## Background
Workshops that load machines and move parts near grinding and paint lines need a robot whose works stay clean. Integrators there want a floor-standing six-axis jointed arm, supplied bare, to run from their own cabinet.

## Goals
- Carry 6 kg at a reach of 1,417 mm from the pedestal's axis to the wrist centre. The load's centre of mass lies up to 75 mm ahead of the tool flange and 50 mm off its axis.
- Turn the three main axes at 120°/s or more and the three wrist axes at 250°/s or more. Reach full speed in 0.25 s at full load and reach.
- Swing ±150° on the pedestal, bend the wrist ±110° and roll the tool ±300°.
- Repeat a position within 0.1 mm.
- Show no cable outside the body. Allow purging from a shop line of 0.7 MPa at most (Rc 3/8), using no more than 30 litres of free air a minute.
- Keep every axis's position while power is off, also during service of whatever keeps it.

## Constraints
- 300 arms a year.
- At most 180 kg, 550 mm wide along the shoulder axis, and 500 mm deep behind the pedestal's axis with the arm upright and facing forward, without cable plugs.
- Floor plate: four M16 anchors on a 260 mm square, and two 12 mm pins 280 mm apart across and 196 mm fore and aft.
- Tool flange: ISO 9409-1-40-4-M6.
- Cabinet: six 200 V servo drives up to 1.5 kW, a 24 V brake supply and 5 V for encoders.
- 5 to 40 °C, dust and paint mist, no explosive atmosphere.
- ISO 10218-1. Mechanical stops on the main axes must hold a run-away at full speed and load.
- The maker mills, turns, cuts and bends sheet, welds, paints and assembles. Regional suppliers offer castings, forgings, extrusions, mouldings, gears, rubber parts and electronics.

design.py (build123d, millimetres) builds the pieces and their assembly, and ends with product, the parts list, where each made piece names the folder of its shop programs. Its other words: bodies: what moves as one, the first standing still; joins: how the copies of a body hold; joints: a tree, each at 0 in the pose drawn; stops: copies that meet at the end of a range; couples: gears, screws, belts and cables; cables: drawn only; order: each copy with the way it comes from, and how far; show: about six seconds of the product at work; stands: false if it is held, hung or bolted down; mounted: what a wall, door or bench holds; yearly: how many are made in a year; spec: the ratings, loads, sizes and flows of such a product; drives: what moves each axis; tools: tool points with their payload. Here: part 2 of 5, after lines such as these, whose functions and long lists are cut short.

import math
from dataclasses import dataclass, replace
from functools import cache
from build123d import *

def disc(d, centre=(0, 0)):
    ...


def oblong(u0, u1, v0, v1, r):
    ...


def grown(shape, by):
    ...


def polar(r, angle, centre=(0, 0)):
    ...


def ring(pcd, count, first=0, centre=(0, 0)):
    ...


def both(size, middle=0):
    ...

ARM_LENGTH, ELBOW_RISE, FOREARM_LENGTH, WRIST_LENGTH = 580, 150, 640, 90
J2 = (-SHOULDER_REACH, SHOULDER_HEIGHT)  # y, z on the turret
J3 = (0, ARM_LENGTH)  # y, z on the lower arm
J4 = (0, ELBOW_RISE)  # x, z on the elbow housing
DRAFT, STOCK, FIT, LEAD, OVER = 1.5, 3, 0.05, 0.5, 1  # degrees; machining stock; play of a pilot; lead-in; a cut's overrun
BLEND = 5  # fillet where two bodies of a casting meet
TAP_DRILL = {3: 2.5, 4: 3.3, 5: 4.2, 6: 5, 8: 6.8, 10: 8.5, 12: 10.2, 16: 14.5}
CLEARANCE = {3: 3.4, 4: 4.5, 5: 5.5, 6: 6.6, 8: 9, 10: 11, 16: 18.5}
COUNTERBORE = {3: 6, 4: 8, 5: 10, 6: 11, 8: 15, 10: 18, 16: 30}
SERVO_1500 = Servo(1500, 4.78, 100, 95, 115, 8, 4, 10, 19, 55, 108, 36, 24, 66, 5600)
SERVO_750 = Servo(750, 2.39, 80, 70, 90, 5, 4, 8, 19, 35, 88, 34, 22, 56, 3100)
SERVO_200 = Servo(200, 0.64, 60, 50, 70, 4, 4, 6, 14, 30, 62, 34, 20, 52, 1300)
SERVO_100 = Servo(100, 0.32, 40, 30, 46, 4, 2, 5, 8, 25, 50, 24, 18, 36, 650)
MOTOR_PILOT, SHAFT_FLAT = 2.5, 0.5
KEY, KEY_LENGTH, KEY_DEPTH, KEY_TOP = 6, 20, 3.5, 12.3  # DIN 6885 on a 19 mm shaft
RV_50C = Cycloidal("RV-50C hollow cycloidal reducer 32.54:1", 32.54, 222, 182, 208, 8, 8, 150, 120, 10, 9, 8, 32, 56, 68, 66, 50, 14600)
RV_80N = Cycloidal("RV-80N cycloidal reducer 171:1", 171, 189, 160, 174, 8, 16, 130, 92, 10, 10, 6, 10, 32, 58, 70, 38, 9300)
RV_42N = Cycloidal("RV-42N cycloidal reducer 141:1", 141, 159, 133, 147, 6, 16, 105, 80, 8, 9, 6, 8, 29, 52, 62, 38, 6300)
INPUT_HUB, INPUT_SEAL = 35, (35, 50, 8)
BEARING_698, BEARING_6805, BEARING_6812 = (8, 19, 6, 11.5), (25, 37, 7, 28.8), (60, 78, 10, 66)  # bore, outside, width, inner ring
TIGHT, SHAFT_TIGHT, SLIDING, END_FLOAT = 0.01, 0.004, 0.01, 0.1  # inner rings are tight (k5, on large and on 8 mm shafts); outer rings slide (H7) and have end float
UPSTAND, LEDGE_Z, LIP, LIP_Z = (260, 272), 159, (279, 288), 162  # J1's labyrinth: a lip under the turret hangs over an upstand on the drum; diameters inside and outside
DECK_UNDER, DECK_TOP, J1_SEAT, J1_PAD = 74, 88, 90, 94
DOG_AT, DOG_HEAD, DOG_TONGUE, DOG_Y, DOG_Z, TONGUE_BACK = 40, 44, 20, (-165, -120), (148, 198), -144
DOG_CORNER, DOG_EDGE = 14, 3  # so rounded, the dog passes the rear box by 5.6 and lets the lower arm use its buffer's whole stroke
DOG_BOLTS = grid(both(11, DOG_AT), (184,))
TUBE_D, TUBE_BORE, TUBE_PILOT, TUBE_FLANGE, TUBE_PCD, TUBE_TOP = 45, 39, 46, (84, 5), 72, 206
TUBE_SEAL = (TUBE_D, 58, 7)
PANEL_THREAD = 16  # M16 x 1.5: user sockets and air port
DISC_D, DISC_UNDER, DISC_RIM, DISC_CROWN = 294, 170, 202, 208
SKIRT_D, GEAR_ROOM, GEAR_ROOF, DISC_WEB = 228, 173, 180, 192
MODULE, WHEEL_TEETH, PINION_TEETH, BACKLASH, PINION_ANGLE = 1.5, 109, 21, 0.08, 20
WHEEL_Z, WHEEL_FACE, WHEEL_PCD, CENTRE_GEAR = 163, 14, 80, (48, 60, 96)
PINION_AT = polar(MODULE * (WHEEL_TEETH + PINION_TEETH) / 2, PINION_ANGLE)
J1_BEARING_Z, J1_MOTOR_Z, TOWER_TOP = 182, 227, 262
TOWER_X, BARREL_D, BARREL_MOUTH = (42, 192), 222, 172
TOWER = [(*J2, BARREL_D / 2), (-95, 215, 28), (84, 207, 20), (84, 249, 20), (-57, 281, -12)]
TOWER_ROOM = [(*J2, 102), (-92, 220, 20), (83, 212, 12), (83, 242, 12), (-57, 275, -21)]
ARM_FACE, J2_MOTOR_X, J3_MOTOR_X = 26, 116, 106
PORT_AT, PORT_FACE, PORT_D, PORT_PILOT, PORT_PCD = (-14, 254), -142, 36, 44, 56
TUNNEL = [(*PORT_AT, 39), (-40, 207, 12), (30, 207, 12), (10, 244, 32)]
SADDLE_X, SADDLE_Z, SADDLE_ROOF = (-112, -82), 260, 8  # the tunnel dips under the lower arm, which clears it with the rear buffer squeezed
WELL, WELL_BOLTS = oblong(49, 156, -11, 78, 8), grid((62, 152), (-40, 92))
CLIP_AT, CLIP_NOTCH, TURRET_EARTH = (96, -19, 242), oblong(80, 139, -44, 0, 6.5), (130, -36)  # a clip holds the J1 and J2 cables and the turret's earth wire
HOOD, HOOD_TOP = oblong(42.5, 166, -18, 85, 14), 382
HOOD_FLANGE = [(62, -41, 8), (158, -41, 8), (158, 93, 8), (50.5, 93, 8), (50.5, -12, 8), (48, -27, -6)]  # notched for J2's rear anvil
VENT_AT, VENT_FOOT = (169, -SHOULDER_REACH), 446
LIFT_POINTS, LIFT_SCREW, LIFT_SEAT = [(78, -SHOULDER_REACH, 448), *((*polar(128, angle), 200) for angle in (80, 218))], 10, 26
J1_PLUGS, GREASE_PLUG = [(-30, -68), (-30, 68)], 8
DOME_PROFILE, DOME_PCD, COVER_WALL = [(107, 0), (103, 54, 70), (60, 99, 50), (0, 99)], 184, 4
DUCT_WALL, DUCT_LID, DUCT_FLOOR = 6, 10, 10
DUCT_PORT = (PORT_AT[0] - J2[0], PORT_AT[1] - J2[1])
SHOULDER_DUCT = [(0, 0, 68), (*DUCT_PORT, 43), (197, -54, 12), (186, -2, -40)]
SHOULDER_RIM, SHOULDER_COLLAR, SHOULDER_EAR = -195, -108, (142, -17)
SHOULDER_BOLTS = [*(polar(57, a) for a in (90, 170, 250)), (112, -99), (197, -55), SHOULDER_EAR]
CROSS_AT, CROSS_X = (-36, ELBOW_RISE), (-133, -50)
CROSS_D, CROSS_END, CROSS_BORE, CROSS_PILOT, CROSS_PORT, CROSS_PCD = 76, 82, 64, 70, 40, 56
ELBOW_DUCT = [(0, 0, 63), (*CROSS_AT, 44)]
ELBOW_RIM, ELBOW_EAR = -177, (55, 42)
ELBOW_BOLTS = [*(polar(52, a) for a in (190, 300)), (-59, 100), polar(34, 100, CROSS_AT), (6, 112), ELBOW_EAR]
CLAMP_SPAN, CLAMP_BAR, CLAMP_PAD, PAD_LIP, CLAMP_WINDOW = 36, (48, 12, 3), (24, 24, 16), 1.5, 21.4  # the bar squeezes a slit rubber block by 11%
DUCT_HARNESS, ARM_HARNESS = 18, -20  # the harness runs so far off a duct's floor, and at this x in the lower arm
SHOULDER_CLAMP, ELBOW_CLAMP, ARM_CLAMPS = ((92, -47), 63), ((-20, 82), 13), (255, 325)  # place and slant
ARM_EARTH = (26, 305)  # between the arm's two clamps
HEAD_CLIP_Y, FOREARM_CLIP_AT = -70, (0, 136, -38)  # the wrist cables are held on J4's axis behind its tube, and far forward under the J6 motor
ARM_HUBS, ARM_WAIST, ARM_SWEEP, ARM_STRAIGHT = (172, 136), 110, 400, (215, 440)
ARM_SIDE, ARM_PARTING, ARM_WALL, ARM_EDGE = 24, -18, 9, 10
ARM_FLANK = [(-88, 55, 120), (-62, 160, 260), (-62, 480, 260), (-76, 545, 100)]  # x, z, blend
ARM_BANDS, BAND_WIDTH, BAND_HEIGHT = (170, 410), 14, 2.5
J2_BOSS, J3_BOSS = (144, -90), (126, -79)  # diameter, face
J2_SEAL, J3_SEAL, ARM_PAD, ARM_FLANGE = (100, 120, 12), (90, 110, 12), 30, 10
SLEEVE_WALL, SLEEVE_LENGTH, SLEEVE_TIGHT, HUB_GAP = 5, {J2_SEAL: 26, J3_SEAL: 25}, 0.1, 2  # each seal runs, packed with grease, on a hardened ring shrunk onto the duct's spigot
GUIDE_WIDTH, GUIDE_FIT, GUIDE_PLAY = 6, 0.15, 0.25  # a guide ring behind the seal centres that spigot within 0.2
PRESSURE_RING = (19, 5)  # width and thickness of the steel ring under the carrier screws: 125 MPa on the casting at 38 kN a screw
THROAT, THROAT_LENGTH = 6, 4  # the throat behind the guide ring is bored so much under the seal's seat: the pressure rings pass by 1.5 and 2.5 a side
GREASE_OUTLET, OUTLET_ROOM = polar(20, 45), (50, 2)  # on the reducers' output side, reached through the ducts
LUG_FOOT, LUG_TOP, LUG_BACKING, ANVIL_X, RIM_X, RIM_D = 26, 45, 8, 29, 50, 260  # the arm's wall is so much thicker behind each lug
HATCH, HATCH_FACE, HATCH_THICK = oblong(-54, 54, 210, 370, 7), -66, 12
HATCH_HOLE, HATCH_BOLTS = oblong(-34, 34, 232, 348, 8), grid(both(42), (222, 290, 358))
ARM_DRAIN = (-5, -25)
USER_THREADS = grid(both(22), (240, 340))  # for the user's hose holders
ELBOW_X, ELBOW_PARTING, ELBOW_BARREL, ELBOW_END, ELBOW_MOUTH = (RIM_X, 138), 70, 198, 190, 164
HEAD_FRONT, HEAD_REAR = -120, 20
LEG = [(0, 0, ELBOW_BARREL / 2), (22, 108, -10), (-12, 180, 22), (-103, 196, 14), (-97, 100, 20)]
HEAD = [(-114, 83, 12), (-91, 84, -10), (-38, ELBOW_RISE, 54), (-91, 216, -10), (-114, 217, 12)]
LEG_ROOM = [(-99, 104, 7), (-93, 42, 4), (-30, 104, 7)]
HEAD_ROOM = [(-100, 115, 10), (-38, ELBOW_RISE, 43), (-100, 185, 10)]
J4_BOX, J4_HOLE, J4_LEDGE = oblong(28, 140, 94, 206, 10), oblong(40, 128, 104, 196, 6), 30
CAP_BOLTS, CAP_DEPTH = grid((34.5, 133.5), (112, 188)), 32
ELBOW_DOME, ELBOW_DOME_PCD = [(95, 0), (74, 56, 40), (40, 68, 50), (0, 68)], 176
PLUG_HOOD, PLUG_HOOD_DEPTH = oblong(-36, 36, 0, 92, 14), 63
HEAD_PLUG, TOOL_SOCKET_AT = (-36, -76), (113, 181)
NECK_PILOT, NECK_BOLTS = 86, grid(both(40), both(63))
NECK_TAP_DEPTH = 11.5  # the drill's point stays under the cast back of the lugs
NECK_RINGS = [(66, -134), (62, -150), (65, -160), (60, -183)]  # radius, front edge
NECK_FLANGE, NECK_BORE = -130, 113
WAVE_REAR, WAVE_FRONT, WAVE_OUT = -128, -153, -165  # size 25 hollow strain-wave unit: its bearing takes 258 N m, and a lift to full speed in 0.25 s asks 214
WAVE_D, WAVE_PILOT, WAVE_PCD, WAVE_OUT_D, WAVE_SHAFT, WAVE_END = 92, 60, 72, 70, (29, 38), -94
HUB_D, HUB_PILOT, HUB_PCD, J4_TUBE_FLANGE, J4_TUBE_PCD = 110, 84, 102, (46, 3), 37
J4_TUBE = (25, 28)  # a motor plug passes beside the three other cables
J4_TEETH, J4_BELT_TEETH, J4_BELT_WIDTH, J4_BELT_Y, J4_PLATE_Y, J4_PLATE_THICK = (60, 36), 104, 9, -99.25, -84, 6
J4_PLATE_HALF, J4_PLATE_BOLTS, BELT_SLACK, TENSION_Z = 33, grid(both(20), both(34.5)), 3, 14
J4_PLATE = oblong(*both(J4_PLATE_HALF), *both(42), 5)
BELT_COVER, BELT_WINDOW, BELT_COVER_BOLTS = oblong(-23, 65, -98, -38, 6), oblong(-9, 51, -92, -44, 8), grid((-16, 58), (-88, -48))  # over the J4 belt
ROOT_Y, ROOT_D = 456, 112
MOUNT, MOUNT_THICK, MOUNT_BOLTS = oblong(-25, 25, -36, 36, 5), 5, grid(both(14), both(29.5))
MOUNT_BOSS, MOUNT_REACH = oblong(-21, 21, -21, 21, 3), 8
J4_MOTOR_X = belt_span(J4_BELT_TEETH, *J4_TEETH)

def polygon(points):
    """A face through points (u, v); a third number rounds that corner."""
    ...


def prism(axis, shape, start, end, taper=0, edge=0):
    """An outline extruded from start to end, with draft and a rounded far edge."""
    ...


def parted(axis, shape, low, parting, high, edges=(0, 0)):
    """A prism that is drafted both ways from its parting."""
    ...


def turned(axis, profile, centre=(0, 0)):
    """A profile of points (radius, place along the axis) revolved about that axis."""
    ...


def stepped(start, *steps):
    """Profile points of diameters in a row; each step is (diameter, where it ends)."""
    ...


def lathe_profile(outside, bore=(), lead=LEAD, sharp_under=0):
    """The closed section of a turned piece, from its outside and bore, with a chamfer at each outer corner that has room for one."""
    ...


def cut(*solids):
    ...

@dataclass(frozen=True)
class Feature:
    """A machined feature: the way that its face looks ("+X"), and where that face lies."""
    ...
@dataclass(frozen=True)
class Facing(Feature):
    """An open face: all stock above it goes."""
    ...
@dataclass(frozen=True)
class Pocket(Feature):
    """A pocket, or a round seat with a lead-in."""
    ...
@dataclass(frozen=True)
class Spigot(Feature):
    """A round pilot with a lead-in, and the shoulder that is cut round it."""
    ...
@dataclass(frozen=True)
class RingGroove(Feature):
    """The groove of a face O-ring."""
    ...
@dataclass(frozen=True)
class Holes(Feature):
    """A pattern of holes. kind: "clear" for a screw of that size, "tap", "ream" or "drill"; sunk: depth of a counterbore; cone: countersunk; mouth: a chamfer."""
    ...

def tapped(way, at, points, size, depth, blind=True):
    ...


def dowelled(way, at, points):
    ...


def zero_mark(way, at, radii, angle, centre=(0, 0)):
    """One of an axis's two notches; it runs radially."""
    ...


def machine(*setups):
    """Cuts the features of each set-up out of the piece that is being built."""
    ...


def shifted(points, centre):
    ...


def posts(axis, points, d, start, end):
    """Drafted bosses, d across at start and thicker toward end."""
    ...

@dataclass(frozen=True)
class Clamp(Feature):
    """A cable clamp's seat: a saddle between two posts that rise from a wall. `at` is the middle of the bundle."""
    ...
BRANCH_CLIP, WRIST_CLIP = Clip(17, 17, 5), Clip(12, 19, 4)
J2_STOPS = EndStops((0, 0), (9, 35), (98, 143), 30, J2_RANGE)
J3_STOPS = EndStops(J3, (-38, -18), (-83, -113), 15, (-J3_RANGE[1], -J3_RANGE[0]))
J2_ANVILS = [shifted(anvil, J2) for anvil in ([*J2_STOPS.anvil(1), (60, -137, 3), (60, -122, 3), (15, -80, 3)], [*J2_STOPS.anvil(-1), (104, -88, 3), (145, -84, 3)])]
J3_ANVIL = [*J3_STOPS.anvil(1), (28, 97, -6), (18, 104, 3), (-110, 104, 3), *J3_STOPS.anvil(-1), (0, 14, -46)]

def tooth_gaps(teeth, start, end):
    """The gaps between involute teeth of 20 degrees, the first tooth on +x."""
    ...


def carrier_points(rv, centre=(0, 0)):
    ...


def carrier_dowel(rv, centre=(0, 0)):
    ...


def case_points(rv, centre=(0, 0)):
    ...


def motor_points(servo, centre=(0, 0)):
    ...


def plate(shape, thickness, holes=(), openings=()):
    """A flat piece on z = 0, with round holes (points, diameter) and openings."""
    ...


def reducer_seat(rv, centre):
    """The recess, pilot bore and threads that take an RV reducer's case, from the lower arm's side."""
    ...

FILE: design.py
def motor_seat(way, at, servo, centre, end, blind=True):
    """A motor's face, pilot, shaft seal seat, the bore on to end, and its threads: blind where grease lies behind them."""
    seat, seal_end = Feature(way, at), MOTOR_PILOT + 1 + INPUT_SEAL[2]
    return [
        Pocket(way, seat.down(-STOCK), disc(round(servo.frame * 1.4), centre) if way == "+X" else shifted(oblong(*both(servo.frame / 2 + 1.5), *both(servo.frame / 2 + 1.5), 11), centre), STOCK),
        Pocket(way, at, disc(servo.pilot, centre), MOTOR_PILOT + 1, LEAD),
        Pocket(way, seat.down(MOTOR_PILOT + 1), disc(INPUT_SEAL[1], centre), INPUT_SEAL[2], LEAD),
        Pocket(way, seat.down(seal_end), disc(INPUT_HUB + 7, centre), abs(at - end) - seal_end),
        tapped(way, at, motor_points(servo, centre), servo.screw, 10 if blind else 13, blind),
    ]


def relief(axis, centre, inner, outer, start, end):
    """A cored groove that keeps the walls even."""
    return turned(axis, [(inner / 2, start), (inner / 2 + 1, end, 4), (outer / 2 - 1, end, 4), (outer / 2, start)], centre)


def room_end(rv):
    return ARM_FACE + rv.length + 2


def gearbox_room(rv, centre):
    """The cored room of a reducer."""
    seat, end = ARM_FACE + rv.flange_to, ARM_FACE + rv.case_to
    steps = (rv.outer - STOCK, seat - STOCK), (rv.pilot - 2 * STOCK, end - 2), (rv.carrier + 10, room_end(rv))
    return turned("X", [(0, ANVIL_X), *stepped(ANVIL_X, *steps), (0, room_end(rv))], centre)


J1_CASE_SEAT = J1_SEAT + RV_50C.flange_to
TUBE_SEAL_Z = J1_BEARING_Z + BEARING_6812[2] + 2
DOME_BOLTS = ring(DOME_PCD, 6, 60)
J2_GREASE_X = ARM_FACE + RV_80N.case_to + 7
J2_DRAIN_SEAT = Holes("-Z", J2[1] - BARREL_D / 2 - 8, [(J2_GREASE_X, J2[0] - 12)], 14, 10, "drill", True)  # a flat for the drill in the sloping web
TURRET_UNDERSIDE = [
    Pocket("-Z", J1_CASE_SEAT - STOCK, disc(SKIRT_D + 6), STOCK),
    Pocket("-Z", J1_CASE_SEAT, disc(RV_50C.pilot), RV_50C.case_to - RV_50C.flange_to + 1, 1),
    Pocket("-Z", GEAR_ROOF, disc(BEARING_6812[1] + SLIDING), J1_BEARING_Z + BEARING_6812[2] + 2 * END_FLOAT - GEAR_ROOF, LEAD),
    Pocket("-Z", TUBE_SEAL_Z - 2, disc(BEARING_6812[3] + 4), 2),
    Pocket("-Z", TUBE_SEAL_Z, disc(TUBE_SEAL[1]), TUBE_SEAL[2], LEAD),
    Pocket("-Z", LIP_Z, oblong(*both(DOG_HEAD / 2 + FIT, DOG_AT), *DOG_Y, 6.5), DOG_Z[1] - LIP_Z),
    zero_mark("-Z", LIP_Z, (LIP[0] / 2, DISC_D / 2), 90),
    tapped("-Z", J1_CASE_SEAT, case_points(RV_50C), RV_50C.case_screw, 19),
    J2_DRAIN_SEAT,
]
TURRET_DUCT_SIDE = [
    *reducer_seat(RV_80N, J2),
    Pocket("-X", PORT_FACE - 3 * STOCK, oblong(-68, 58, 198, 306, 12), 3 * STOCK),
    Pocket("-X", PORT_FACE, disc(PORT_PILOT, PORT_AT), 5, LEAD),
    tapped("-X", PORT_FACE, ring(PORT_PCD, 4, 45, PORT_AT), 6, 16, blind=False),
    J2_STOPS.mark("-X", RIM_X, (RV_80N.outer / 2 - 3, BARREL_D / 2), J2),
]
TURRET_MOTOR_SIDE = [
    Facing("+X", TOWER_X[1], oblong(-300, 110, 180, 460, 5)),
    *motor_seat("+X", J2_MOTOR_X, SERVO_1500, J2, room_end(RV_80N) - OVER),
    tapped("+X", TOWER_X[1], shifted(DOME_BOLTS, J2), 5, 10),
]
CLIP_TAPS = tapped("+Z", CLIP_AT[2] - BRANCH_CLIP.radius, [*shifted(BRANCH_CLIP.hole.points, CLIP_AT), TURRET_EARTH], BRANCH_CLIP.screw, 10)
LIFT_THREAD = tapped("+Z", 0, [(0, 0)], LIFT_SCREW, 19)
TURRET_TOP = [
    *(Pocket("+Z", TOWER_TOP + 3 * STOCK, oblong(x, TOWER_X[1] + 14, *y, 11), 3 * STOCK) for x, y in ((TOWER_X[0] - 12, (-28, 116)), (RIM_X + 2, (-51, -5)))),
    Pocket("+Z", TOWER_TOP, CLIP_NOTCH, 12),
    Holes("+Z", CLIP_TAPS.at + 2, CLIP_TAPS.points, 14, 2, "drill", True),
    CLIP_TAPS,
    *motor_seat("+Z", J1_MOTOR_Z, SERVO_750, PINION_AT, J1_SEAT + RV_50C.case_to, blind=False),
    tapped("+Z", TOWER_TOP, WELL_BOLTS, 5, 10),
    Holes("+Z", VENT_FOOT + 6, [VENT_AT], 22, 6, "drill", True),
    tapped("+Z", VENT_FOOT, [VENT_AT], 12, 14, blind=False),
    *(Holes("+Z", z + 4, [(x, y)], LIFT_SEAT, 4, "drill", True) for x, y, z in LIFT_POINTS),
    *(replace(LIFT_THREAD, at=z, points=[(x, y)]) for x, y, z in LIFT_POINTS),
]
TURRET_PORTS = [  # grease in and out
    tapped("+Z", DISC_CROWN - 2, J1_PLUGS, GREASE_PLUG, DISC_CROWN - 2 - DISC_WEB, blind=False),
    tapped("+Y", J2[0] + BARREL_D / 2, [(J2_GREASE_X, J2[1])], GREASE_PLUG, 14),
    tapped("-Z", J2_DRAIN_SEAT.down(J2_DRAIN_SEAT.depth), J2_DRAIN_SEAT.points, GREASE_PLUG, 14),
]
TURRET_WAYS = [Holes(port.way, port.at, port.points, TAP_DRILL[GREASE_PLUG], 52, "drill", True) for port in TURRET_PORTS[1:]]
PINION_BOSS = INPUT_HUB + 19
DOG_TAPS = tapped("-Y", DOG_Y[1], DOG_BOLTS, 10, 17)


def saddle(z):
    return prism("Y", polygon([(SADDLE_X[0] - 15, z + 54), (SADDLE_X[1], z, 20), (TOWER_X[0], z), (TOWER_X[0], z + 54)]), *both(SKIRT_D / 2))


@cache
def turret_skin():
    rim = DISC_D / 2
    with BuildPart() as tower:
        add(prism("X", TOWER, TOWER_X[0], TOWER_X[1] + STOCK, DRAFT))
        cut(prism("X", disc(RIM_D, J2), ANVIL_X, RIM_X))
    with BuildPart() as tunnel:
        add(parted("X", TUNNEL, PORT_FACE - STOCK, 0, 24, (0, 6)))
        cut(saddle(SADDLE_Z))
    with BuildPart() as skin:
        add(turned("Z", [(0, DISC_UNDER), (LIP[0] / 2, DISC_UNDER), (LIP[0] / 2, LIP_Z), (LIP[1] / 2, LIP_Z), (LIP[1] / 2, DISC_UNDER), (rim, DISC_UNDER), (rim, DISC_RIM, 5), (0, DISC_CROWN)]))
        add(prism("Z", disc(SKIRT_D), J1_CASE_SEAT - STOCK, DISC_UNDER))
        add(prism("Z", disc(PINION_BOSS, PINION_AT), J1_CASE_SEAT + STOCK, DISC_UNDER))
        add([tower.part, tunnel.part])
        add(prism("X", oblong(-50, 38, 200, SADDLE_Z, 10), 0, TOWER_X[0] + 2, DRAFT))
        for anvil, end in zip(J2_ANVILS, (RIM_X + 14, RIM_X + 1)):
            add(prism("X", anvil, ANVIL_X, end, DRAFT))
    return skin.part


@cache
def turret_casting():
    with BuildPart() as tunnel_room:
        add(prism("X", [(*PORT_AT, 30), (-30, 221, 9), (22, 221, 9), (10, 244, 23)], PORT_FACE + 16, 16))
        cut(Pos(-SADDLE_ROOF / 2, 0, 0) * saddle(SADDLE_Z - SADDLE_ROOF))
    with BuildPart() as room:
        add(prism("X", TOWER_ROOM, TOWER_X[0] + 7, TOWER_X[1] - 14, DRAFT))
        cut(prism("X", disc(BARREL_D - 4, J2), TOWER_X[0], J2_MOTOR_X + STOCK))
        cut(turned("Z", [(0, GEAR_ROOF), *stepped(GEAR_ROOF, (INPUT_SEAL[1] + 14, J1_MOTOR_Z - 13), (SERVO_750.pcd + 18, J1_MOTOR_Z + STOCK)), (0, J1_MOTOR_Z + STOCK)], PINION_AT))
        cut(*posts("Z", WELL_BOLTS, 14, TOWER_TOP - 17, TOWER_TOP + 4 * STOCK))
        cut(*posts("Z", CLIP_TAPS.points, 12, CLIP_TAPS.at + 2, DISC_WEB))
        cut(prism("X", disc(RIM_D + 16, J2), TOWER_X[0], RIM_X + 8))
        add(relief("X", J2, RV_80N.pilot - 2, BARREL_D - 20, J2_MOTOR_X + 2 * STOCK, J2_GREASE_X + GREASE_PLUG))
        add(prism("Z", disc(INPUT_HUB, PINION_AT), WHEEL_Z, J1_MOTOR_Z + 2 * STOCK))
        add(prism("X", disc(BARREL_MOUTH, J2), TOWER_X[1] - 20, TOWER_X[1] + 2 * STOCK))
        add(prism("Z", WELL, J1_MOTOR_Z + STOCK, TOWER_TOP + 4 * STOCK))
        add(tunnel_room.part)
        add(prism("X", oblong(-42, 30, 214, SADDLE_Z - SADDLE_ROOF, 6), 10, TOWER_X[0] + 10))
        add(prism("X", disc(PORT_D, PORT_AT), PORT_FACE - 2 * STOCK, PORT_FACE + 20))
    with BuildPart() as under_disc:
        add(relief("Z", (0, 0), SKIRT_D + 2, DISC_D - 20, DISC_UNDER - 1, DISC_WEB))
        add(relief("Z", (0, 0), BEARING_6812[1] + 20, GEAR_ROOM - 2, GEAR_ROOF - 1, DISC_WEB))
        cut(prism("Z", disc(PINION_BOSS + 10, PINION_AT), J1_CASE_SEAT, DISC_CROWN))
        cut(*(prism("Z", disc(LIFT_SEAT + 2, (x, y)), DISC_UNDER + 1, DISC_CROWN) for x, y, _ in LIFT_POINTS[1:]))
        cut(prism("Z", oblong(DOG_AT - DOG_HEAD / 2 - 14, DISC_D, -DISC_D, -GEAR_ROOM / 2, 5), J1_CASE_SEAT, DISC_CROWN))
    with BuildPart() as casting:
        add(turret_skin())
        cut(room.part, under_disc.part)
        cut(gearbox_room(RV_80N, J2))
        cut(turned("Z", [(0, J1_CASE_SEAT - STOCK), *stepped(J1_CASE_SEAT - STOCK, (GEAR_ROOM, GEAR_ROOF), (TUBE_D + 5, DISC_CROWN + 8)), (0, DISC_CROWN + 8)]))
    return casting.part


def make_turret():
    with BuildPart() as turret:
        add(turret_casting())
        machine(TURRET_UNDERSIDE, TURRET_DUCT_SIDE, TURRET_MOTOR_SIDE, TURRET_TOP, [*TURRET_PORTS, *TURRET_WAYS, DOG_TAPS])
    return turret.part


DOG_HOLES = Holes("-Y", DOG_Y[0], DOG_BOLTS, 10, DOG_Y[1] - DOG_Y[0], sunk=14)
DOG_SHAPE = oblong(*both(DOG_HEAD / 2, DOG_AT), *DOG_Y, DOG_CORNER)[:2] + oblong(*both(DOG_HEAD / 2, DOG_AT), *DOG_Y, 7)[2:]
TONGUE_SHAPE = oblong(*both(DOG_TONGUE / 2, DOG_AT), DOG_Y[0], TONGUE_BACK, 2)


def make_stop_dog():
    with BuildPart() as dog:
        add(prism("Z", DOG_SHAPE, DISC_UNDER, DOG_Z[1]))
        chamfer(dog.faces().sort_by(Axis.Z)[-1].edges(), DOG_EDGE)
        add(prism("Z", TONGUE_SHAPE, DOG_Z[0], DISC_UNDER))
        machine([DOG_HOLES])
    return dog.part


WHEEL_HUB = J1_BEARING_Z - WHEEL_Z
WHEEL_PROFILE = lathe_profile(stepped(0, (MODULE * (WHEEL_TEETH + 2), WHEEL_FACE), (BEARING_6812[3] - 1, WHEEL_HUB)), stepped(0, (CENTRE_GEAR[1], WHEEL_HUB)))
WHEEL_HOLES = Holes("+Z", WHEEL_FACE, ring(WHEEL_PCD, 6), 5, WHEEL_FACE, cone=True)


def make_j1_wheel():
    with BuildPart() as wheel:
        add(turned("Z", WHEEL_PROFILE))
        cut(*tooth_gaps(WHEEL_TEETH, -OVER, WHEEL_FACE + OVER))
        machine([WHEEL_HOLES])
    return wheel.part


PINION_FACE, PINION_NECK = WHEEL_FACE + 2, (26, 30)  # the neck lets the hob run out
PINION_LENGTH = J1_MOTOR_Z - MOTOR_PILOT - LEAD - (WHEEL_Z - 1)
PINION_FLOOR = J1_MOTOR_Z - SERVO_750.shaft_length - (WHEEL_Z - 1)
KEYWAY_RELIEF = (25.4, PINION_FLOOR + 5, PINION_FLOOR + 9)  # diameter, from, to: slotting tool and grinding wheel run out into it
PINION_OUTSIDE = stepped(0, (MODULE * (PINION_TEETH + 2), PINION_FACE), (PINION_NECK[0], PINION_NECK[1]), (INPUT_HUB, PINION_LENGTH))
PINION_BORE = stepped(0, (COUNTERBORE[5], 8), (CLEARANCE[5], PINION_FLOOR), (SERVO_750.shaft, PINION_LENGTH))
PINION_RECESSES = [(SERVO_750.shaft + 1, PINION_FLOOR, KEYWAY_RELIEF[1]), KEYWAY_RELIEF]
PINION_PROFILE = lathe_profile(PINION_OUTSIDE, PINION_BORE, sharp_under=COUNTERBORE[5])


def keyway(start, end):
    return prism("Z", polygon([(0, -KEY / 2), (KEY_TOP, -KEY / 2), (KEY_TOP, KEY / 2), (0, KEY / 2)]), start, end)


def make_j1_pinion():
    with BuildPart() as pinion:
        add(turned("Z", PINION_PROFILE))
        cut(*tooth_gaps(PINION_TEETH, -OVER, PINION_FACE + OVER))
        cut(*(prism("Z", disc(d), start, end) for d, start, end in PINION_RECESSES))
        cut(keyway(KEYWAY_RELIEF[2], PINION_LENGTH))
    return pinion.part


def cover_features(axis, shape, points, size, thickness, flange):
    """A cover on the plane 0, standing toward the plus side: its joint face, then its counterbored holes."""
    return [Facing("-" + axis, 0, grown(shape, 12))], [Holes("+" + axis, thickness, points, size, thickness, sunk=thickness - flange)]


HOOD_HEIGHT = HOOD_TOP - TOWER_TOP
HOOD_HOLES = Holes("+Z", 8, WELL_BOLTS, 5, 8, sunk=1.5)
HOOD_FACE = [Facing("-Z", 0, grown(HOOD_FLANGE, 5)), replace(HOOD_HOLES, way="-Z", at=0, sunk=0)]
HOOD_SEATS = [replace(HOOD_HOLES, depth=HOOD_HOLES.sunk)]  # the screws' heads bear on spot faces


def j1_hood_skin():
    with BuildPart() as skin:
        add(prism("Z", HOOD_FLANGE, -STOCK, HOOD_HOLES.depth, DRAFT, 2))
        add(prism("Z", grown(HOOD, -LEAD), -STOCK, HOOD_HEIGHT, 1.2, 8))
        fillet(skin.edges(Select.NEW), BLEND / 2)
    return skin.part


@cache
def j1_hood_casting():
    with BuildPart() as casting:
        add(j1_hood_skin())
        cut(prism("Z", grown(HOOD, -LEAD - COVER_WALL), -STOCK, HOOD_HEIGHT - COVER_WALL, 1.2, 4))
    return casting.part


def make_j1_hood():
    with BuildPart() as hood:
        add(j1_hood_casting())
        machine(HOOD_FACE, HOOD_SEATS)
    return hood.part


def dome(profile, wall=0):
    """A dome about x on the plane 0, with stock under its rim; with wall, the room in it."""
    (rim, _), (shoulder, height, _), past = *profile[:2], 5 * COVER_WALL
    with BuildSketch() as section:
        add(polygon([(-past, -past), (rim + past * (rim - shoulder) / height, -past), *profile[1:-1], (-past, profile[-1][1])]))
        if wall:
            offset(amount=-wall)
        add(polygon([(0, -STOCK), (2 * rim, -STOCK), (2 * rim, 2 * rim), (0, 2 * rim)]), mode=Mode.INTERSECT)
    with BuildPart() as part:
        revolve(Plane((0, 0, 0), x_dir=(0, 1, 0), z_dir=(0, 0, -1)) * section.sketch, Axis.X)
    return part.part


def dome_ribs(bolts, profile):
    """Ribs that stand in from a dome's wall and take its screws."""
    return [prism("X", [(y, z, 8), (1.2 * y, 1.2 * z, 8)], -STOCK, profile[-1][1]) for y, z in bolts]


DOME_FACE, DOME_HOLES = cover_features("X", disc(2 * DOME_PROFILE[0][0]), DOME_BOLTS, 5, 74, 12)


@cache
def shoulder_dome_casting():
    with BuildPart() as room:
        add(dome(DOME_PROFILE, COVER_WALL))
        cut(*dome_ribs(DOME_BOLTS, DOME_PROFILE))
    with BuildPart() as casting:
        add(dome(DOME_PROFILE))
        cut(room.part)
    return casting.part


def make_shoulder_dome():
    with BuildPart() as cover:
        add(shoulder_dome_casting())
        machine(DOME_FACE, DOME_HOLES)
    return cover.part


# ================================================================ Ducts (origin: J2 or J3, on the arm's middle plane)
SHOULDER_HARNESS, ELBOW_HARNESS = (back - DUCT_FLOOR - DUCT_HARNESS for back in (PORT_FACE, CROSS_X[0]))
SHOULDER_SEAT, ELBOW_SEAT = Clamp("-X", SHOULDER_HARNESS, *SHOULDER_CLAMP, PORT_FACE), Clamp("-X", ELBOW_HARNESS, *ELBOW_CLAMP, CROSS_X[0])


def spigot(seal, hub_face):
    """The diameter of a duct's spigot under its wear sleeve, and where it ends."""
    return seal[0] - 2 * SLEEVE_WALL, hub_face - HUB_GAP + SLEEVE_LENGTH[seal]


def duct_skin(shape, ear, rim, back, hub, seal, hub_face):
    """A duct is an open tray with a hollow hub that reaches into the lower arm's seal."""
    spigot_d, spigot_end = spigot(seal, hub_face)
    with BuildPart() as skin:
        add(prism("X", shape, rim - STOCK, back + STOCK, DRAFT, 3))
        add(prism("X", disc(18, ear), rim - STOCK, rim + 16, DRAFT, 4))
        for (d, end), start in zip(hub, [back - DUCT_FLOOR, *(end for _, end in hub)]):
            add(prism("X", disc(d), start, end, DRAFT))
        add(prism("X", disc(spigot_d + 2 * STOCK), hub[-1][1], spigot_end + STOCK, DRAFT))
    return skin.part


def duct_casting(skin, shape, rim, back, bolts, bosses, port, seal, hub_face):
    floor, (spigot_d, spigot_end) = back - DUCT_FLOOR, spigot(seal, hub_face)
    hub_d, hub_floor = 2 * shape[0][2] - 3, hub_face - HUB_GAP - DUCT_FLOOR
    with BuildPart() as room:
        add(prism("X", grown(shape, -DUCT_WALL), rim - STOCK, floor, DRAFT, 3))
        add(prism("X", disc(hub_d - 2 * DUCT_WALL - 4), floor - 5, hub_floor, DRAFT, 4))
        cut(*posts("X", bolts, 16, rim - STOCK, back))
        cut(*bosses)
        add(prism("X", disc(spigot_d - 12), hub_floor - 5, spigot_end + STOCK, DRAFT))
        add(prism("X", port, floor - 5, back + 10, DRAFT))
    with BuildPart() as casting:
        add(skin)
        cut(room.part)
    return casting.part


def duct_lid_side(shape, rim, bolts, *inside):
    return [Facing("-X", rim, grown(shape[:2], 40)), tapped("-X", rim, bolts, 4, 10), *inside]


def duct_spigot(seal, hub_face):
    d, end = spigot(seal, hub_face)
    return [Facing("+X", end, disc(d + 10)), Spigot("+X", end, disc(d + SLEEVE_TIGHT), SLEEVE_LENGTH[seal], 29, 1)]


def duct_lid_skin(shape, ear):
    with BuildPart() as skin:
        add(prism("X", shape, STOCK, -DUCT_LID, DRAFT, 6))
        add(prism("X", disc(18, ear), STOCK, 1 - DUCT_LID, DRAFT, 3))
    return skin.part


def duct_lid_casting(shape, ear, bolts):
    with BuildPart() as room:
        add(prism("X", grown(shape, -DUCT_WALL), STOCK, -DUCT_LID + 5, DRAFT, 2))
        cut(*posts("X", bolts, 15, STOCK, -DUCT_LID))
    with BuildPart() as casting:
        add(duct_lid_skin(shape, ear))
        cut(room.part)
    return casting.part


def duct_lid_features(shape, bolts):
    return [Facing("+X", 0, grown(shape[:2], 40))], [Holes("-X", -DUCT_LID, bolts, 4, DUCT_LID, sunk=5)]


PORT_HOLES = Holes("-X", PORT_FACE - DUCT_FLOOR - 1, ring(PORT_PCD, 4, 45, DUCT_PORT), 6, DUCT_FLOOR + 1 + STOCK, sunk=2)
SHOULDER_DUCT_OPEN = duct_lid_side(SHOULDER_DUCT, SHOULDER_RIM, SHOULDER_BOLTS, *SHOULDER_SEAT.seat(), PORT_HOLES)
SHOULDER_DUCT_BACK = [
    *duct_spigot(J2_SEAL, J2_BOSS[1]),
    Pocket("+X", PORT_FACE + 4 + STOCK, disc(PORT_PILOT + 14, DUCT_PORT), STOCK),
    Spigot("+X", PORT_FACE + 4, disc(PORT_PILOT - FIT, DUCT_PORT), 4, 54),
]
SHOULDER_LID_FACE, SHOULDER_LID_HOLES = duct_lid_features(SHOULDER_DUCT, SHOULDER_BOLTS)


def shoulder_duct_skin():
    hub = [(2 * SHOULDER_DUCT[0][2] - 3, SHOULDER_COLLAR), (2 * SHOULDER_DUCT[0][2] - 7, J2_BOSS[1] + 1)]
    with BuildPart() as skin:
        add(duct_skin(SHOULDER_DUCT, SHOULDER_EAR, SHOULDER_RIM, PORT_FACE, hub, J2_SEAL, J2_BOSS[1]))
        add(prism("X", disc(PORT_PILOT + 2 * STOCK, DUCT_PORT), PORT_FACE, PORT_FACE + 4 + STOCK, DRAFT))
    return skin.part


@cache
def shoulder_duct_casting():
    return duct_casting(shoulder_duct_skin(), SHOULDER_DUCT, SHOULDER_RIM, PORT_FACE, SHOULDER_BOLTS, SHOULDER_SEAT.bosses(), disc(PORT_D, DUCT_PORT), J2_SEAL, J2_BOSS[1])


def make_shoulder_duct():
    with BuildPart() as duct:
        add(shoulder_duct_casting())
        machine(SHOULDER_DUCT_OPEN, SHOULDER_DUCT_BACK)
    return duct.part


@cache
def shoulder_lid_casting():
    return duct_lid_casting(SHOULDER_DUCT, SHOULDER_EAR, SHOULDER_BOLTS)


def make_shoulder_lid():
    with BuildPart() as lid:
        add(shoulder_lid_casting())
        machine(SHOULDER_LID_FACE, SHOULDER_LID_HOLES)
    return lid.part


CROSS_BOLTS = ring(CROSS_PCD, 4, 58, CROSS_AT)
CROSS_DUCT_HOLES = Holes("-X", CROSS_X[0] - DUCT_FLOOR - 1, CROSS_BOLTS, 5, DUCT_FLOOR + 1 + STOCK, sunk=2)
ELBOW_DUCT_OPEN = duct_lid_side(ELBOW_DUCT, ELBOW_RIM, ELBOW_BOLTS, *ELBOW_SEAT.seat(), CROSS_DUCT_HOLES)
ELBOW_DUCT_BACK = [*duct_spigot(J3_SEAL, J3_BOSS[1]), Pocket("+X", CROSS_X[0] + STOCK, disc(CROSS_END + 14, CROSS_AT), STOCK), Pocket("+X", CROSS_X[0], disc(CROSS_PILOT, CROSS_AT), 3, LEAD)]
ELBOW_LID_FACE, ELBOW_LID_HOLES = duct_lid_features(ELBOW_DUCT, ELBOW_BOLTS)

def elbow_duct_skin():
    return duct_skin(ELBOW_DUCT, ELBOW_EAR, ELBOW_RIM, CROSS_X[0], [(2 * ELBOW_DUCT[0][2] - 3, J3_BOSS[1] + 1)], J3_SEAL, J3_BOSS[1])


@cache
def elbow_duct_casting():
    return duct_casting(elbow_duct_skin(), ELBOW_DUCT, ELBOW_RIM, CROSS_X[0], ELBOW_BOLTS, ELBOW_SEAT.bosses(), disc(CROSS_PORT, CROSS_AT), J3_SEAL, J3_BOSS[1])


def make_elbow_duct():
    with BuildPart() as duct:
        add(elbow_duct_casting())
        machine(ELBOW_DUCT_OPEN, ELBOW_DUCT_BACK)
    return duct.part


@cache
def elbow_lid_casting():
    return duct_lid_casting(ELBOW_DUCT, ELBOW_EAR, ELBOW_BOLTS)


def make_elbow_lid():
    with BuildPart() as lid:
        add(elbow_lid_casting())
        machine(ELBOW_LID_FACE, ELBOW_LID_HOLES)
    return lid.part


CLAMP_HOLES = Holes("+Z", CLAMP_BAR[2], ring(CLAMP_SPAN, 2), 4, CLAMP_BAR[2])
CLAMP_PLATE = oblong(*both(CLAMP_BAR[0] / 2), *both(CLAMP_BAR[1] / 2), 3), CLAMP_BAR[2], [(CLAMP_HOLES.points, CLAMP_HOLES.d)]


def make_cable_clamp():
    return plate(*CLAMP_PLATE)


# ================================================================ Lower arm (origin: J2)
def arm_body(wall=0):
    """The lower arm's outside; with wall, the room in it."""
    reach = ARM_WAIST / 2 + ARM_SWEEP
    shape = [(0, 0, ARM_HUBS[0] / 2), *((reach, z, -ARM_SWEEP) for z in ARM_STRAIGHT), (*J3, ARM_HUBS[1] / 2), *((-reach, z, -ARM_SWEEP) for z in reversed(ARM_STRAIGHT))]
    low, high, far = -ARM_HUBS[0], ARM_LENGTH + ARM_HUBS[1], 2 * ARM_FLANK[0][0]
    flank = [(ARM_FLANK[0][0], low), *ARM_FLANK, (ARM_FLANK[-1][0], high), (far, high), (far, low)]
    with BuildPart() as body:
        add(parted("X", grown(shape, -wall), ARM_FLANK[0][0] - 5, ARM_PARTING, ARM_SIDE - wall))
        cut(prism("Y", polygon([(x + wall, *rest) for x, *rest in flank]), *both(ARM_HUBS[0])))
        boxes = [(edge, edge.bounding_box()) for edge in body.edges()]
        fillet([edge for edge, box in boxes if box.size.Z > LEAD and not box.min.X - 1 < ARM_PARTING < box.max.X + 1], max(ARM_EDGE - wall, 4))
    return body.part


def arm_hub_features(rv, centre, boss, seal):
    """One end of the lower arm: from the duct's side, then from the reducer's side."""
    opening = seal[1] - THROAT
    return [
        Pocket("-X", boss[1] - STOCK, disc(boss[0] + 6, centre), STOCK),
        Pocket("-X", boss[1], disc(seal[1], centre), seal[2] + GUIDE_WIDTH, 1),
        Pocket("-X", boss[1] + seal[2] + GUIDE_WIDTH, disc(opening, centre), THROAT_LENGTH + 2 * OVER, LEAD),
        Pocket("-X", ARM_FLANGE - STOCK, disc(opening, centre), STOCK),
        tapped("-X", ARM_FLANGE, shifted([GREASE_OUTLET], centre), GREASE_PLUG, ARM_FACE - OUTLET_ROOM[1] - ARM_FLANGE, blind=False),
        Holes("-X", ARM_FLANGE, carrier_points(rv, centre), rv.carrier_screw, ARM_FACE - ARM_FLANGE),
    ], [
        Pocket("+X", ARM_PAD + STOCK, disc(rv.carrier + 20, centre), STOCK),
        Pocket("+X", ARM_PAD, disc(rv.carrier, centre), ARM_PAD - ARM_FACE, LEAD),
        dowelled("+X", ARM_FACE, carrier_dowel(rv, centre)),
        RingGroove("+X", ARM_FACE, centre),
        Pocket("+X", ARM_FACE, disc(OUTLET_ROOM[0], centre), OUTLET_ROOM[1]),
    ]


ARM_ENDS = [(RV_80N, (0, 0), J2_BOSS, J2_SEAL), (RV_42N, J3, J3_BOSS, J3_SEAL)]
(J2_HUB_OPEN, J2_HUB_SEAT), (J3_HUB_OPEN, J3_HUB_SEAT) = (arm_hub_features(*end) for end in ARM_ENDS)
ARM_SEATS = [Clamp("-X", ARM_HARNESS, (0, z), 0, ARM_SIDE) for z in ARM_CLAMPS]
ARM_DUCT_SIDE = [
    *J2_HUB_OPEN, *J3_HUB_OPEN,
    Pocket("-X", HATCH_FACE - STOCK, grown(HATCH, 4), STOCK),
    tapped("-X", HATCH_FACE, HATCH_BOLTS, 4, ARM_FLANK[1][0] + ARM_WALL - HATCH_FACE, blind=False),
    *ARM_SEATS[0].seat([point for clamp in ARM_SEATS for point in clamp.points]),
    *ARM_SEATS[0].seat([ARM_EARTH], 5),
]
ARM_STOPS = [J2_STOPS, J3_STOPS]
ARM_REDUCER_SIDE = [*J2_HUB_SEAT, *J3_HUB_SEAT, *J2_STOPS.milled, *J3_STOPS.milled]
ARM_USER_TAPS = tapped("+X", ARM_SIDE, USER_THREADS, 6, ARM_WALL, blind=False)
ARM_DRAIN_TAP = tapped("-Y", -ARM_HUBS[0] / 2, [ARM_DRAIN], 10, 17, blind=False)


@cache
def lower_arm_skin():
    band = oblong(ARM_FLANK[1][0] - BAND_HEIGHT, ARM_SIDE + BAND_HEIGHT, *both(ARM_WAIST / 2 + BAND_HEIGHT), ARM_EDGE + BAND_HEIGHT)
    with BuildPart() as skin:
        add(arm_body())
        for rv, centre, boss, _ in ARM_ENDS:
            add(prism("X", disc(boss[0], centre), ARM_FLANK[1][0], boss[1] - STOCK, DRAFT))
            fillet(skin.edges(Select.NEW), 3)
            add(prism("X", disc(rv.carrier + 14, centre), ARM_SIDE - ARM_EDGE, ARM_PAD + STOCK, DRAFT))
        add(prism("X", grown(HATCH, -1), ARM_FLANK[1][0] + ARM_EDGE + 2, HATCH_FACE - STOCK, DRAFT))
        for stops in ARM_STOPS:
            add(prism("X", stops.lug, ARM_SIDE - 4, LUG_TOP + STOCK, DRAFT))
        for z in ARM_BANDS:
            for end in both(BAND_WIDTH / 2, z):
                add(prism("Z", band, z, end, 35))
    return skin.part


@cache
def lower_arm_casting():
    with BuildPart() as room:
        add(arm_body(ARM_WALL))
        cut(*ARM_SEATS[0].bosses(ARM_EARTH), *ARM_SEATS[1].bosses())
        cut(*(prism("X", stops.backing, ARM_SIDE - ARM_WALL - LUG_BACKING, ARM_SIDE) for stops in ARM_STOPS))
        for rv, centre, boss, seal in ARM_ENDS:
            cut(prism("X", disc(seal[1], centre), ARM_FLANGE - STOCK, ARM_SIDE))
            cut(prism("X", disc(seal[1] + 10, centre), boss[1], boss[1] + seal[2] + GUIDE_WIDTH + THROAT_LENGTH))
            add(prism("X", disc(seal[1] - THROAT - 2 * STOCK, centre), boss[1] - 2 * STOCK, ARM_PARTING))
        add(prism("X", HATCH_HOLE, HATCH_FACE - 2 * STOCK, HATCH_FACE + 2 * ARM_WALL))
    with BuildPart() as casting:
        add(lower_arm_skin())
        cut(room.part)
    return casting.part


def make_lower_arm():
    with BuildPart() as arm:
        add(lower_arm_casting())
        machine(ARM_DUCT_SIDE, ARM_REDUCER_SIDE, [ARM_USER_TAPS, ARM_DRAIN_TAP, *J2_STOPS.taps, *J3_STOPS.taps])
    return arm.part


def pressure_plate(rv):
    width, thickness = PRESSURE_RING
    return disc(rv.carrier_pcd + width), thickness, [(carrier_points(rv), CLEARANCE[rv.carrier_screw]), ([(0, 0)], rv.carrier_pcd - width)]


def make_j2_pressure_ring():  # ten M10 at 38 kN pass 2,620 N m by friction
    return plate(*pressure_plate(RV_80N))


def make_j3_pressure_ring():  # nine M8 at 24 kN pass 1,300 N m by friction
    return plate(*pressure_plate(RV_42N))


def guide_profile(seal):
    return lathe_profile(stepped(0, (seal[1] - GUIDE_FIT, GUIDE_WIDTH)), stepped(0, (seal[0] + GUIDE_PLAY, GUIDE_WIDTH)))


def make_shoulder_guide_ring():
    return turned("Z", guide_profile(J2_SEAL))


def make_elbow_guide_ring():
    return turned("Z", guide_profile(J3_SEAL))


HATCH_FACING = [Facing("+X", 0, grown(HATCH, 5))]
HATCH_HOLES = [Holes("-X", -HATCH_THICK, HATCH_BOLTS, 4, HATCH_THICK, sunk=5)]


def arm_panel_skin():
    return prism("X", HATCH, STOCK, -HATCH_THICK, DRAFT, 3)


@cache
def arm_panel_casting():
    with BuildPart() as casting:
        add(arm_panel_skin())
        cut(prism("X", grown(HATCH_HOLE, 1), STOCK, 5 - HATCH_THICK, 2 * DRAFT, 3))
    return casting.part


def make_arm_panel():
    with BuildPart() as panel:
        add(arm_panel_casting())
        machine(HATCH_FACING, HATCH_HOLES)
    return panel.part


# ================================================================ Elbow (origin: J3, on the forearm's middle plane)
J4_MOTOR_AT = (J4_MOTOR_X, ELBOW_RISE)
ELBOW_DOME_BOLTS = ring(ELBOW_DOME_PCD, 4, 45)
J3_GREASE_X, CROSS_BOSS = ARM_FACE + RV_42N.case_to + 6, CROSS_X[1] + 19
ELBOW_ARM_SIDE = [
    Facing("-X", CROSS_X[1], oblong(-130, 20, 68, 232, 5)),
    Pocket("-X", CROSS_X[1], disc(CROSS_PILOT, CROSS_AT), 3, LEAD),
    tapped("-X", CROSS_X[1] + 3, CROSS_BOLTS, 5, CROSS_BOSS - CROSS_X[1] - 3, blind=False),
    *reducer_seat(RV_42N, (0, 0)),
    J3_STOPS.mark("-X", RIM_X, (5 - RV_42N.outer / 2, 2 - ELBOW_BARREL / 2), (0, 0)),
]
TENSION_HOLE = Holes("+X", ELBOW_X[1] + 2, [(J4_PLATE_Y + J4_PLATE_THICK / 2, ELBOW_RISE + TENSION_Z)], 3, 12, sunk=4)  # its screw draws the J4 motor's plate outward
ELBOW_MOTOR_SIDE = [
    Facing("+X", ELBOW_END, disc(ELBOW_BARREL + 4)),
    *motor_seat("+X", J3_MOTOR_X, SERVO_750, (0, 0), room_end(RV_42N) - OVER),
    tapped("+X", ELBOW_END, ELBOW_DOME_BOLTS, 5, 10),
    TENSION_HOLE,
]
ELBOW_FRONT = [
    Facing("-Y", HEAD_FRONT, oblong(-60, 80, 65, 235, 5)),
    Pocket("-Y", HEAD_FRONT, disc(NECK_PILOT, J4), 12, LEAD),
    tapped("-Y", HEAD_FRONT, shifted(NECK_BOLTS, J4), 6, NECK_TAP_DEPTH),
]
ELBOW_REAR = [
    Pocket("+Y", HEAD_REAR + 6 * STOCK, oblong(J4_BOX[0][0] - 24, J4_BOX[1][0] + 24, J4_BOX[0][1] - 12, J4_BOX[2][1] + 24, 11), 6 * STOCK),
    Pocket("+Y", J4_PLATE_Y + STOCK, shifted(oblong(*both(40), *both(42.5), 11), J4_MOTOR_AT), STOCK),
    tapped("+Y", HEAD_REAR, CAP_BOLTS, 4, 10),
]
J4_PLATE_TAPS = tapped("+Y", J4_PLATE_Y, shifted(J4_PLATE_BOLTS, J4_MOTOR_AT), 4, 10)
HEAD_CLIP_TAP = tapped("+Z", ELBOW_RISE - WRIST_CLIP.radius, [(WRIST_CLIP.reach, HEAD_CLIP_Y)], WRIST_CLIP.screw, 10)  # reached through the belt hatch
HEAD_TOP = 202
ELBOW_PORTS = [  # grease in and out
    tapped("+Y", ELBOW_BARREL / 2, [(J3_GREASE_X, 0)], GREASE_PLUG, 14),
    tapped("-Z", -ELBOW_BARREL / 2, [(J3_GREASE_X, 0)], GREASE_PLUG, 14),
]
ELBOW_WAYS = [Holes(port.way, port.at, port.points, TAP_DRILL[GREASE_PLUG], 46, "drill", True) for port in ELBOW_PORTS]
HEAD_PLUG_SEAT = [Holes("+Z", HEAD_TOP + 4, [HEAD_PLUG], 15, 4, "drill", True), tapped("+Z", HEAD_TOP, [HEAD_PLUG], 8, 12, blind=False)]
BELT_HATCH = [Pocket("+Z", HEAD_TOP + 12, grown(BELT_COVER, 2), 12), Pocket("+Z", HEAD_TOP, BELT_WINDOW, 10), tapped("+Z", HEAD_TOP, BELT_COVER_BOLTS, 4, 10)]


@cache
def elbow_housing_skin():
    (x0, z0, r), _, (x1, z1, _), _ = J4_BOX
    with BuildPart() as skin:
        add(parted("X", LEG, ELBOW_X[0], ELBOW_PARTING, ELBOW_X[1], (4, 10)))
        add(prism("X", disc(ELBOW_BARREL - 1), ELBOW_PARTING, ELBOW_END + STOCK, DRAFT))
        fillet(skin.edges(Select.NEW), BLEND + 3)
        add(parted("X", grown(J3_ANVIL, 0.6), ANVIL_X, ELBOW_PARTING, ELBOW_PARTING + 6, (0, 2)))  # its draft takes the 0.6 off where the bumpers meet it
        add(prism("X", HEAD, ELBOW_PARTING, CROSS_X[1] - STOCK, DRAFT, 6))
        add(prism("X", oblong(BELT_COVER[0][1] - 7, BELT_COVER[2][1] + 7, HEAD_TOP - 8, HEAD_TOP + 5.5, 4), ELBOW_PARTING, BELT_COVER[0][0] - 7, DRAFT))
        add(parted("X", oblong(-95, HEAD_REAR + STOCK + 2, z0 - r - 1, z1 + r + 1, 6), x0 - r, ELBOW_PARTING, x1 + r, (4, 4)))
    return skin.part


@cache
def elbow_housing_casting():
    (x0, z0, r), _, (x1, z1, _), _ = J4_HOLE
    with BuildPart() as room:
        add(prism("Y", J4_HOLE, HEAD_FRONT + 10, HEAD_REAR + 3 * STOCK))
        add(prism("X", LEG_ROOM, ELBOW_X[0] + 10, x1))
        for side in (-1, 1):
            cut(prism("Y", oblong(x0 + r, x1 + 2 * r, *both(15, ELBOW_RISE + side * (J4_LEDGE + 15)), 4), HEAD_FRONT, J4_PLATE_Y + STOCK))
        add(prism("X", HEAD_ROOM, CROSS_X[1] + 12, x0 + 5))
        cut(*posts("X", CROSS_BOLTS, 11, CROSS_BOSS, CROSS_X[1]), *posts("Z", HEAD_CLIP_TAP.points, 11, HEAD_CLIP_TAP.at, z0 - r))
        add(prism("Y", disc(NECK_PILOT - 2 * STOCK, J4), HEAD_FRONT - 4 * STOCK, HEAD_FRONT + 16))
        add(prism("X", disc(CROSS_PORT, CROSS_AT), CROSS_X[1] - 2 * STOCK, CROSS_X[1] + 15))
        add(prism("X", disc(ELBOW_MOUTH), J3_MOTOR_X + STOCK, ELBOW_END + 2 * STOCK))
        add(prism("Z", oblong(J3_MOTOR_X + STOCK + 1, x1 + r - 1, -66, -4, 5), 40, z0))
        add(relief("X", (0, 0), RV_42N.carrier + 17, ELBOW_MOUTH - 1, J3_MOTOR_X + 2 * STOCK, J3_MOTOR_X - 8))
    with BuildPart() as casting:
        add(elbow_housing_skin())
        cut(room.part)
        cut(gearbox_room(RV_42N, (0, 0)))
    return casting.part


def make_elbow_housing():
    with BuildPart() as housing:
        add(elbow_housing_casting())
        machine(ELBOW_ARM_SIDE, ELBOW_MOTOR_SIDE, ELBOW_FRONT, ELBOW_REAR, BELT_HATCH, [*ELBOW_PORTS, *ELBOW_WAYS, *HEAD_PLUG_SEAT, J4_PLATE_TAPS, HEAD_CLIP_TAP])
    return housing.part


ELBOW_DOME_FACE, ELBOW_DOME_HOLES = cover_features("X", disc(2 * ELBOW_DOME[0][0]), ELBOW_DOME_BOLTS, 5, 42, 7)


def elbow_dome_skin():
    with BuildPart() as skin:
        add(dome(ELBOW_DOME))
        add(prism("X", PLUG_HOOD, -STOCK, PLUG_HOOD_DEPTH, DRAFT, 8))
        fillet(skin.edges(Select.NEW), BLEND)
    return skin.part


@cache
def elbow_dome_casting():
    with BuildPart() as room:
        add(dome(ELBOW_DOME, COVER_WALL))
        add(prism("X", grown(PLUG_HOOD, -COVER_WALL), -STOCK, PLUG_HOOD_DEPTH - COVER_WALL, DRAFT, 4))
        cut(*dome_ribs(ELBOW_DOME_BOLTS, ELBOW_DOME))
    with BuildPart() as casting:
        add(elbow_dome_skin())
        cut(room.part)
    return casting.part


def make_elbow_dome():
    with BuildPart() as cover:
        add(elbow_dome_casting())
        machine(ELBOW_DOME_FACE, ELBOW_DOME_HOLES)
    return cover.part


CAP_FACE, CAP_HOLES = cover_features("Y", J4_BOX, CAP_BOLTS, 4, CAP_DEPTH, 8)
CAP_SOCKET = [Holes("+Y", CAP_DEPTH, [TOOL_SOCKET_AT], 22, 1.5, "drill", True), tapped("+Y", CAP_DEPTH - 1.5, [TOOL_SOCKET_AT], PANEL_THREAD, 5.5, blind=False)]


def elbow_cap_skin():
    return prism("Y", J4_BOX, -STOCK, CAP_DEPTH, DRAFT, 5)


@cache
def elbow_cap_casting():
    with BuildPart() as room:
        add(prism("Y", grown(J4_HOLE, 4), -STOCK, CAP_DEPTH - 7, DRAFT, 4))
        cut(*posts("Y", CAP_BOLTS, 14, -STOCK, CAP_DEPTH))
    with BuildPart() as casting:
        add(elbow_cap_skin())
        cut(room.part)
    return casting.part


def make_elbow_cap():
    with BuildPart() as cap:
        add(elbow_cap_casting())
        machine(CAP_FACE, CAP_HOLES + CAP_SOCKET)
    return cap.part


CROSS_LENGTH = CROSS_X[1] - CROSS_X[0]
CROSS_OUTSIDE = [*stepped(-2.5, (CROSS_PILOT - FIT, 0), (CROSS_END, 4)), (CROSS_D / 2, 30), (CROSS_D / 2, CROSS_LENGTH - 14),
                 *stepped(CROSS_LENGTH - 6, (CROSS_END, CROSS_LENGTH), (CROSS_PILOT - FIT, CROSS_LENGTH + 2.5))]
CROSS_PROFILE = lathe_profile(CROSS_OUTSIDE, stepped(-2.5, (CROSS_BORE, CROSS_LENGTH + 2.5)))


def make_cross_tube():
    return turned("Z", CROSS_PROFILE)


# The pieces on J4 have their origin on that axis, over J3.
NECK_LUGS = [(0, 0, NECK_RINGS[0][0] + 1), *((*point, 9) for point in (NECK_BOLTS[3], NECK_BOLTS[1])), (0, 0, NECK_RINGS[0][0] + 1), *((*point, 9) for point in (NECK_BOLTS[0], NECK_BOLTS[2]))]
NECK_BLANK_D = 168
NECK_PROFILE = lathe_profile(stepped(HEAD_FRONT + 4, (NECK_PILOT - FIT, HEAD_FRONT), (NECK_BLANK_D, NECK_FLANGE), *((2 * r, y) for r, y in NECK_RINGS)),
                             stepped(HEAD_FRONT + 4, (WAVE_PILOT, WAVE_REAR), (NECK_BORE, NECK_RINGS[-1][1])))
WAVE_BOLTS = ring(WAVE_PCD, 12, 15)
NECK_MARK = zero_mark("-Y", NECK_RINGS[-1][1], (NECK_BORE / 2 - 1, NECK_RINGS[-1][0] + 1), 0)
NECK_HOLES = Holes("-Y", NECK_FLANGE, NECK_BOLTS, 6, HEAD_FRONT - NECK_FLANGE)
WAVE_HOLES = Holes("+Y", HEAD_FRONT + 4, WAVE_BOLTS, 4, HEAD_FRONT + 4 - WAVE_REAR, sunk=4.5)


def make_neck():
    with BuildPart() as neck:
        add(turned("Y", NECK_PROFILE))
        add(prism("Y", NECK_LUGS, 0, WAVE_OUT + WAVE_OUT), mode=Mode.INTERSECT)
        machine([NECK_HOLES, WAVE_HOLES, NECK_MARK])
    return neck.part


HUB_REAR, HUB_FRONT, HUB_WEB = WAVE_OUT + 2, ROOT_Y - FOREARM_LENGTH, WAVE_OUT - 9
HUB_PROFILE = lathe_profile(stepped(HUB_REAR, (HUB_D, HUB_FRONT), (HUB_PILOT - FIT, HUB_FRONT - 4)), stepped(HUB_REAR, (WAVE_OUT_D, WAVE_OUT - LEAD), (J4_TUBE[1], HUB_WEB), (WAVE_OUT_D, HUB_FRONT - 4)))
ROOT_BOLTS, ROOT_DOWEL = ring(HUB_PCD, 12, 15), [polar(HUB_PCD / 2 - 2, 90)]
J4_TUBE_HOLES = Holes("-Y", HUB_WEB - J4_TUBE_FLANGE[1], ring(J4_TUBE_PCD, 2), 3, J4_TUBE_FLANGE[1])
HUB_TAPS = tapped("-Y", HUB_WEB, J4_TUBE_HOLES.points, 3, WAVE_OUT - HUB_WEB, blind=False)
ROOT_HOLES = Holes("+Y", HUB_REAR, ROOT_BOLTS, 4, HUB_REAR - HUB_FRONT)


def make_forearm_hub():
    with BuildPart() as hub:
        add(turned("Y", HUB_PROFILE))
        machine([HUB_TAPS, ROOT_HOLES, dowelled("-Y", HUB_FRONT, ROOT_DOWEL)])
    return hub.part


J4_TUBE_END = WAVE_END + 4
J4_TUBE_PROFILE = lathe_profile(stepped(J4_TUBE_HOLES.at, (J4_TUBE_FLANGE[0], HUB_WEB), (J4_TUBE[1] - 2 * FIT, J4_TUBE_END)),
                                stepped(J4_TUBE_HOLES.at, (J4_TUBE[0], J4_TUBE_END)), 0.3)


def make_j4_cable_tube():
    with BuildPart() as tube:
        add(turned("Y", J4_TUBE_PROFILE))
        machine([J4_TUBE_HOLES])
    return tube.part


def belt_slots(bolts):
    """A motor's plate or mount slides in these to tension its belt."""
    return [[(u + slide, v, CLEARANCE[4] / 2) for slide in both(BELT_SLACK)] for u, v in bolts]


J4_PLATE_CUTS = [([(0, 0)], SERVO_200.pilot + 0.3)], belt_slots(J4_PLATE_BOLTS)
J4_MOTOR_TAPS = tapped("+Z", J4_PLATE_THICK, motor_points(SERVO_200), SERVO_200.screw, J4_PLATE_THICK, blind=False)
TENSION_TAP = tapped("+X", J4_PLATE_HALF, [(TENSION_Z, J4_PLATE_THICK / 2)], TENSION_HOLE.size, 8)


def make_j4_motor_plate():
    with BuildPart() as part:
        add(plate(J4_PLATE, J4_PLATE_THICK, *J4_PLATE_CUTS))
        machine([J4_MOTOR_TAPS, TENSION_TAP])
    return part.part


MOUNT_MOTOR_SIDE = [
    Pocket("-Z", -MOUNT_REACH, disc(SERVO_100.pilot), MOUNT_REACH + MOUNT_THICK + OVER, LEAD),
    *(Pocket("-Z", 0, slot, MOUNT_THICK + OVER) for slot in belt_slots(MOUNT_BOLTS)),
    tapped("-Z", -MOUNT_REACH, motor_points(SERVO_100), SERVO_100.screw, MOUNT_REACH + MOUNT_THICK, blind=False),
]
MOUNT_KEYWAYS = [Pocket("+Z", MOUNT_THICK, [(*polar(r, angle), 3) for r in both(reach)], 3) for angle, reach in ((0, 26), (90, 37))]  # a key reaches the pulley's set screws along these


def make_wrist_motor_mount():
    with BuildPart() as part:
        add(prism("Z", MOUNT, 0, MOUNT_THICK))
        add(prism("Z", MOUNT_BOSS, 0, -MOUNT_REACH))
        machine(MOUNT_MOTOR_SIDE, MOUNT_KEYWAYS)
    return part.part
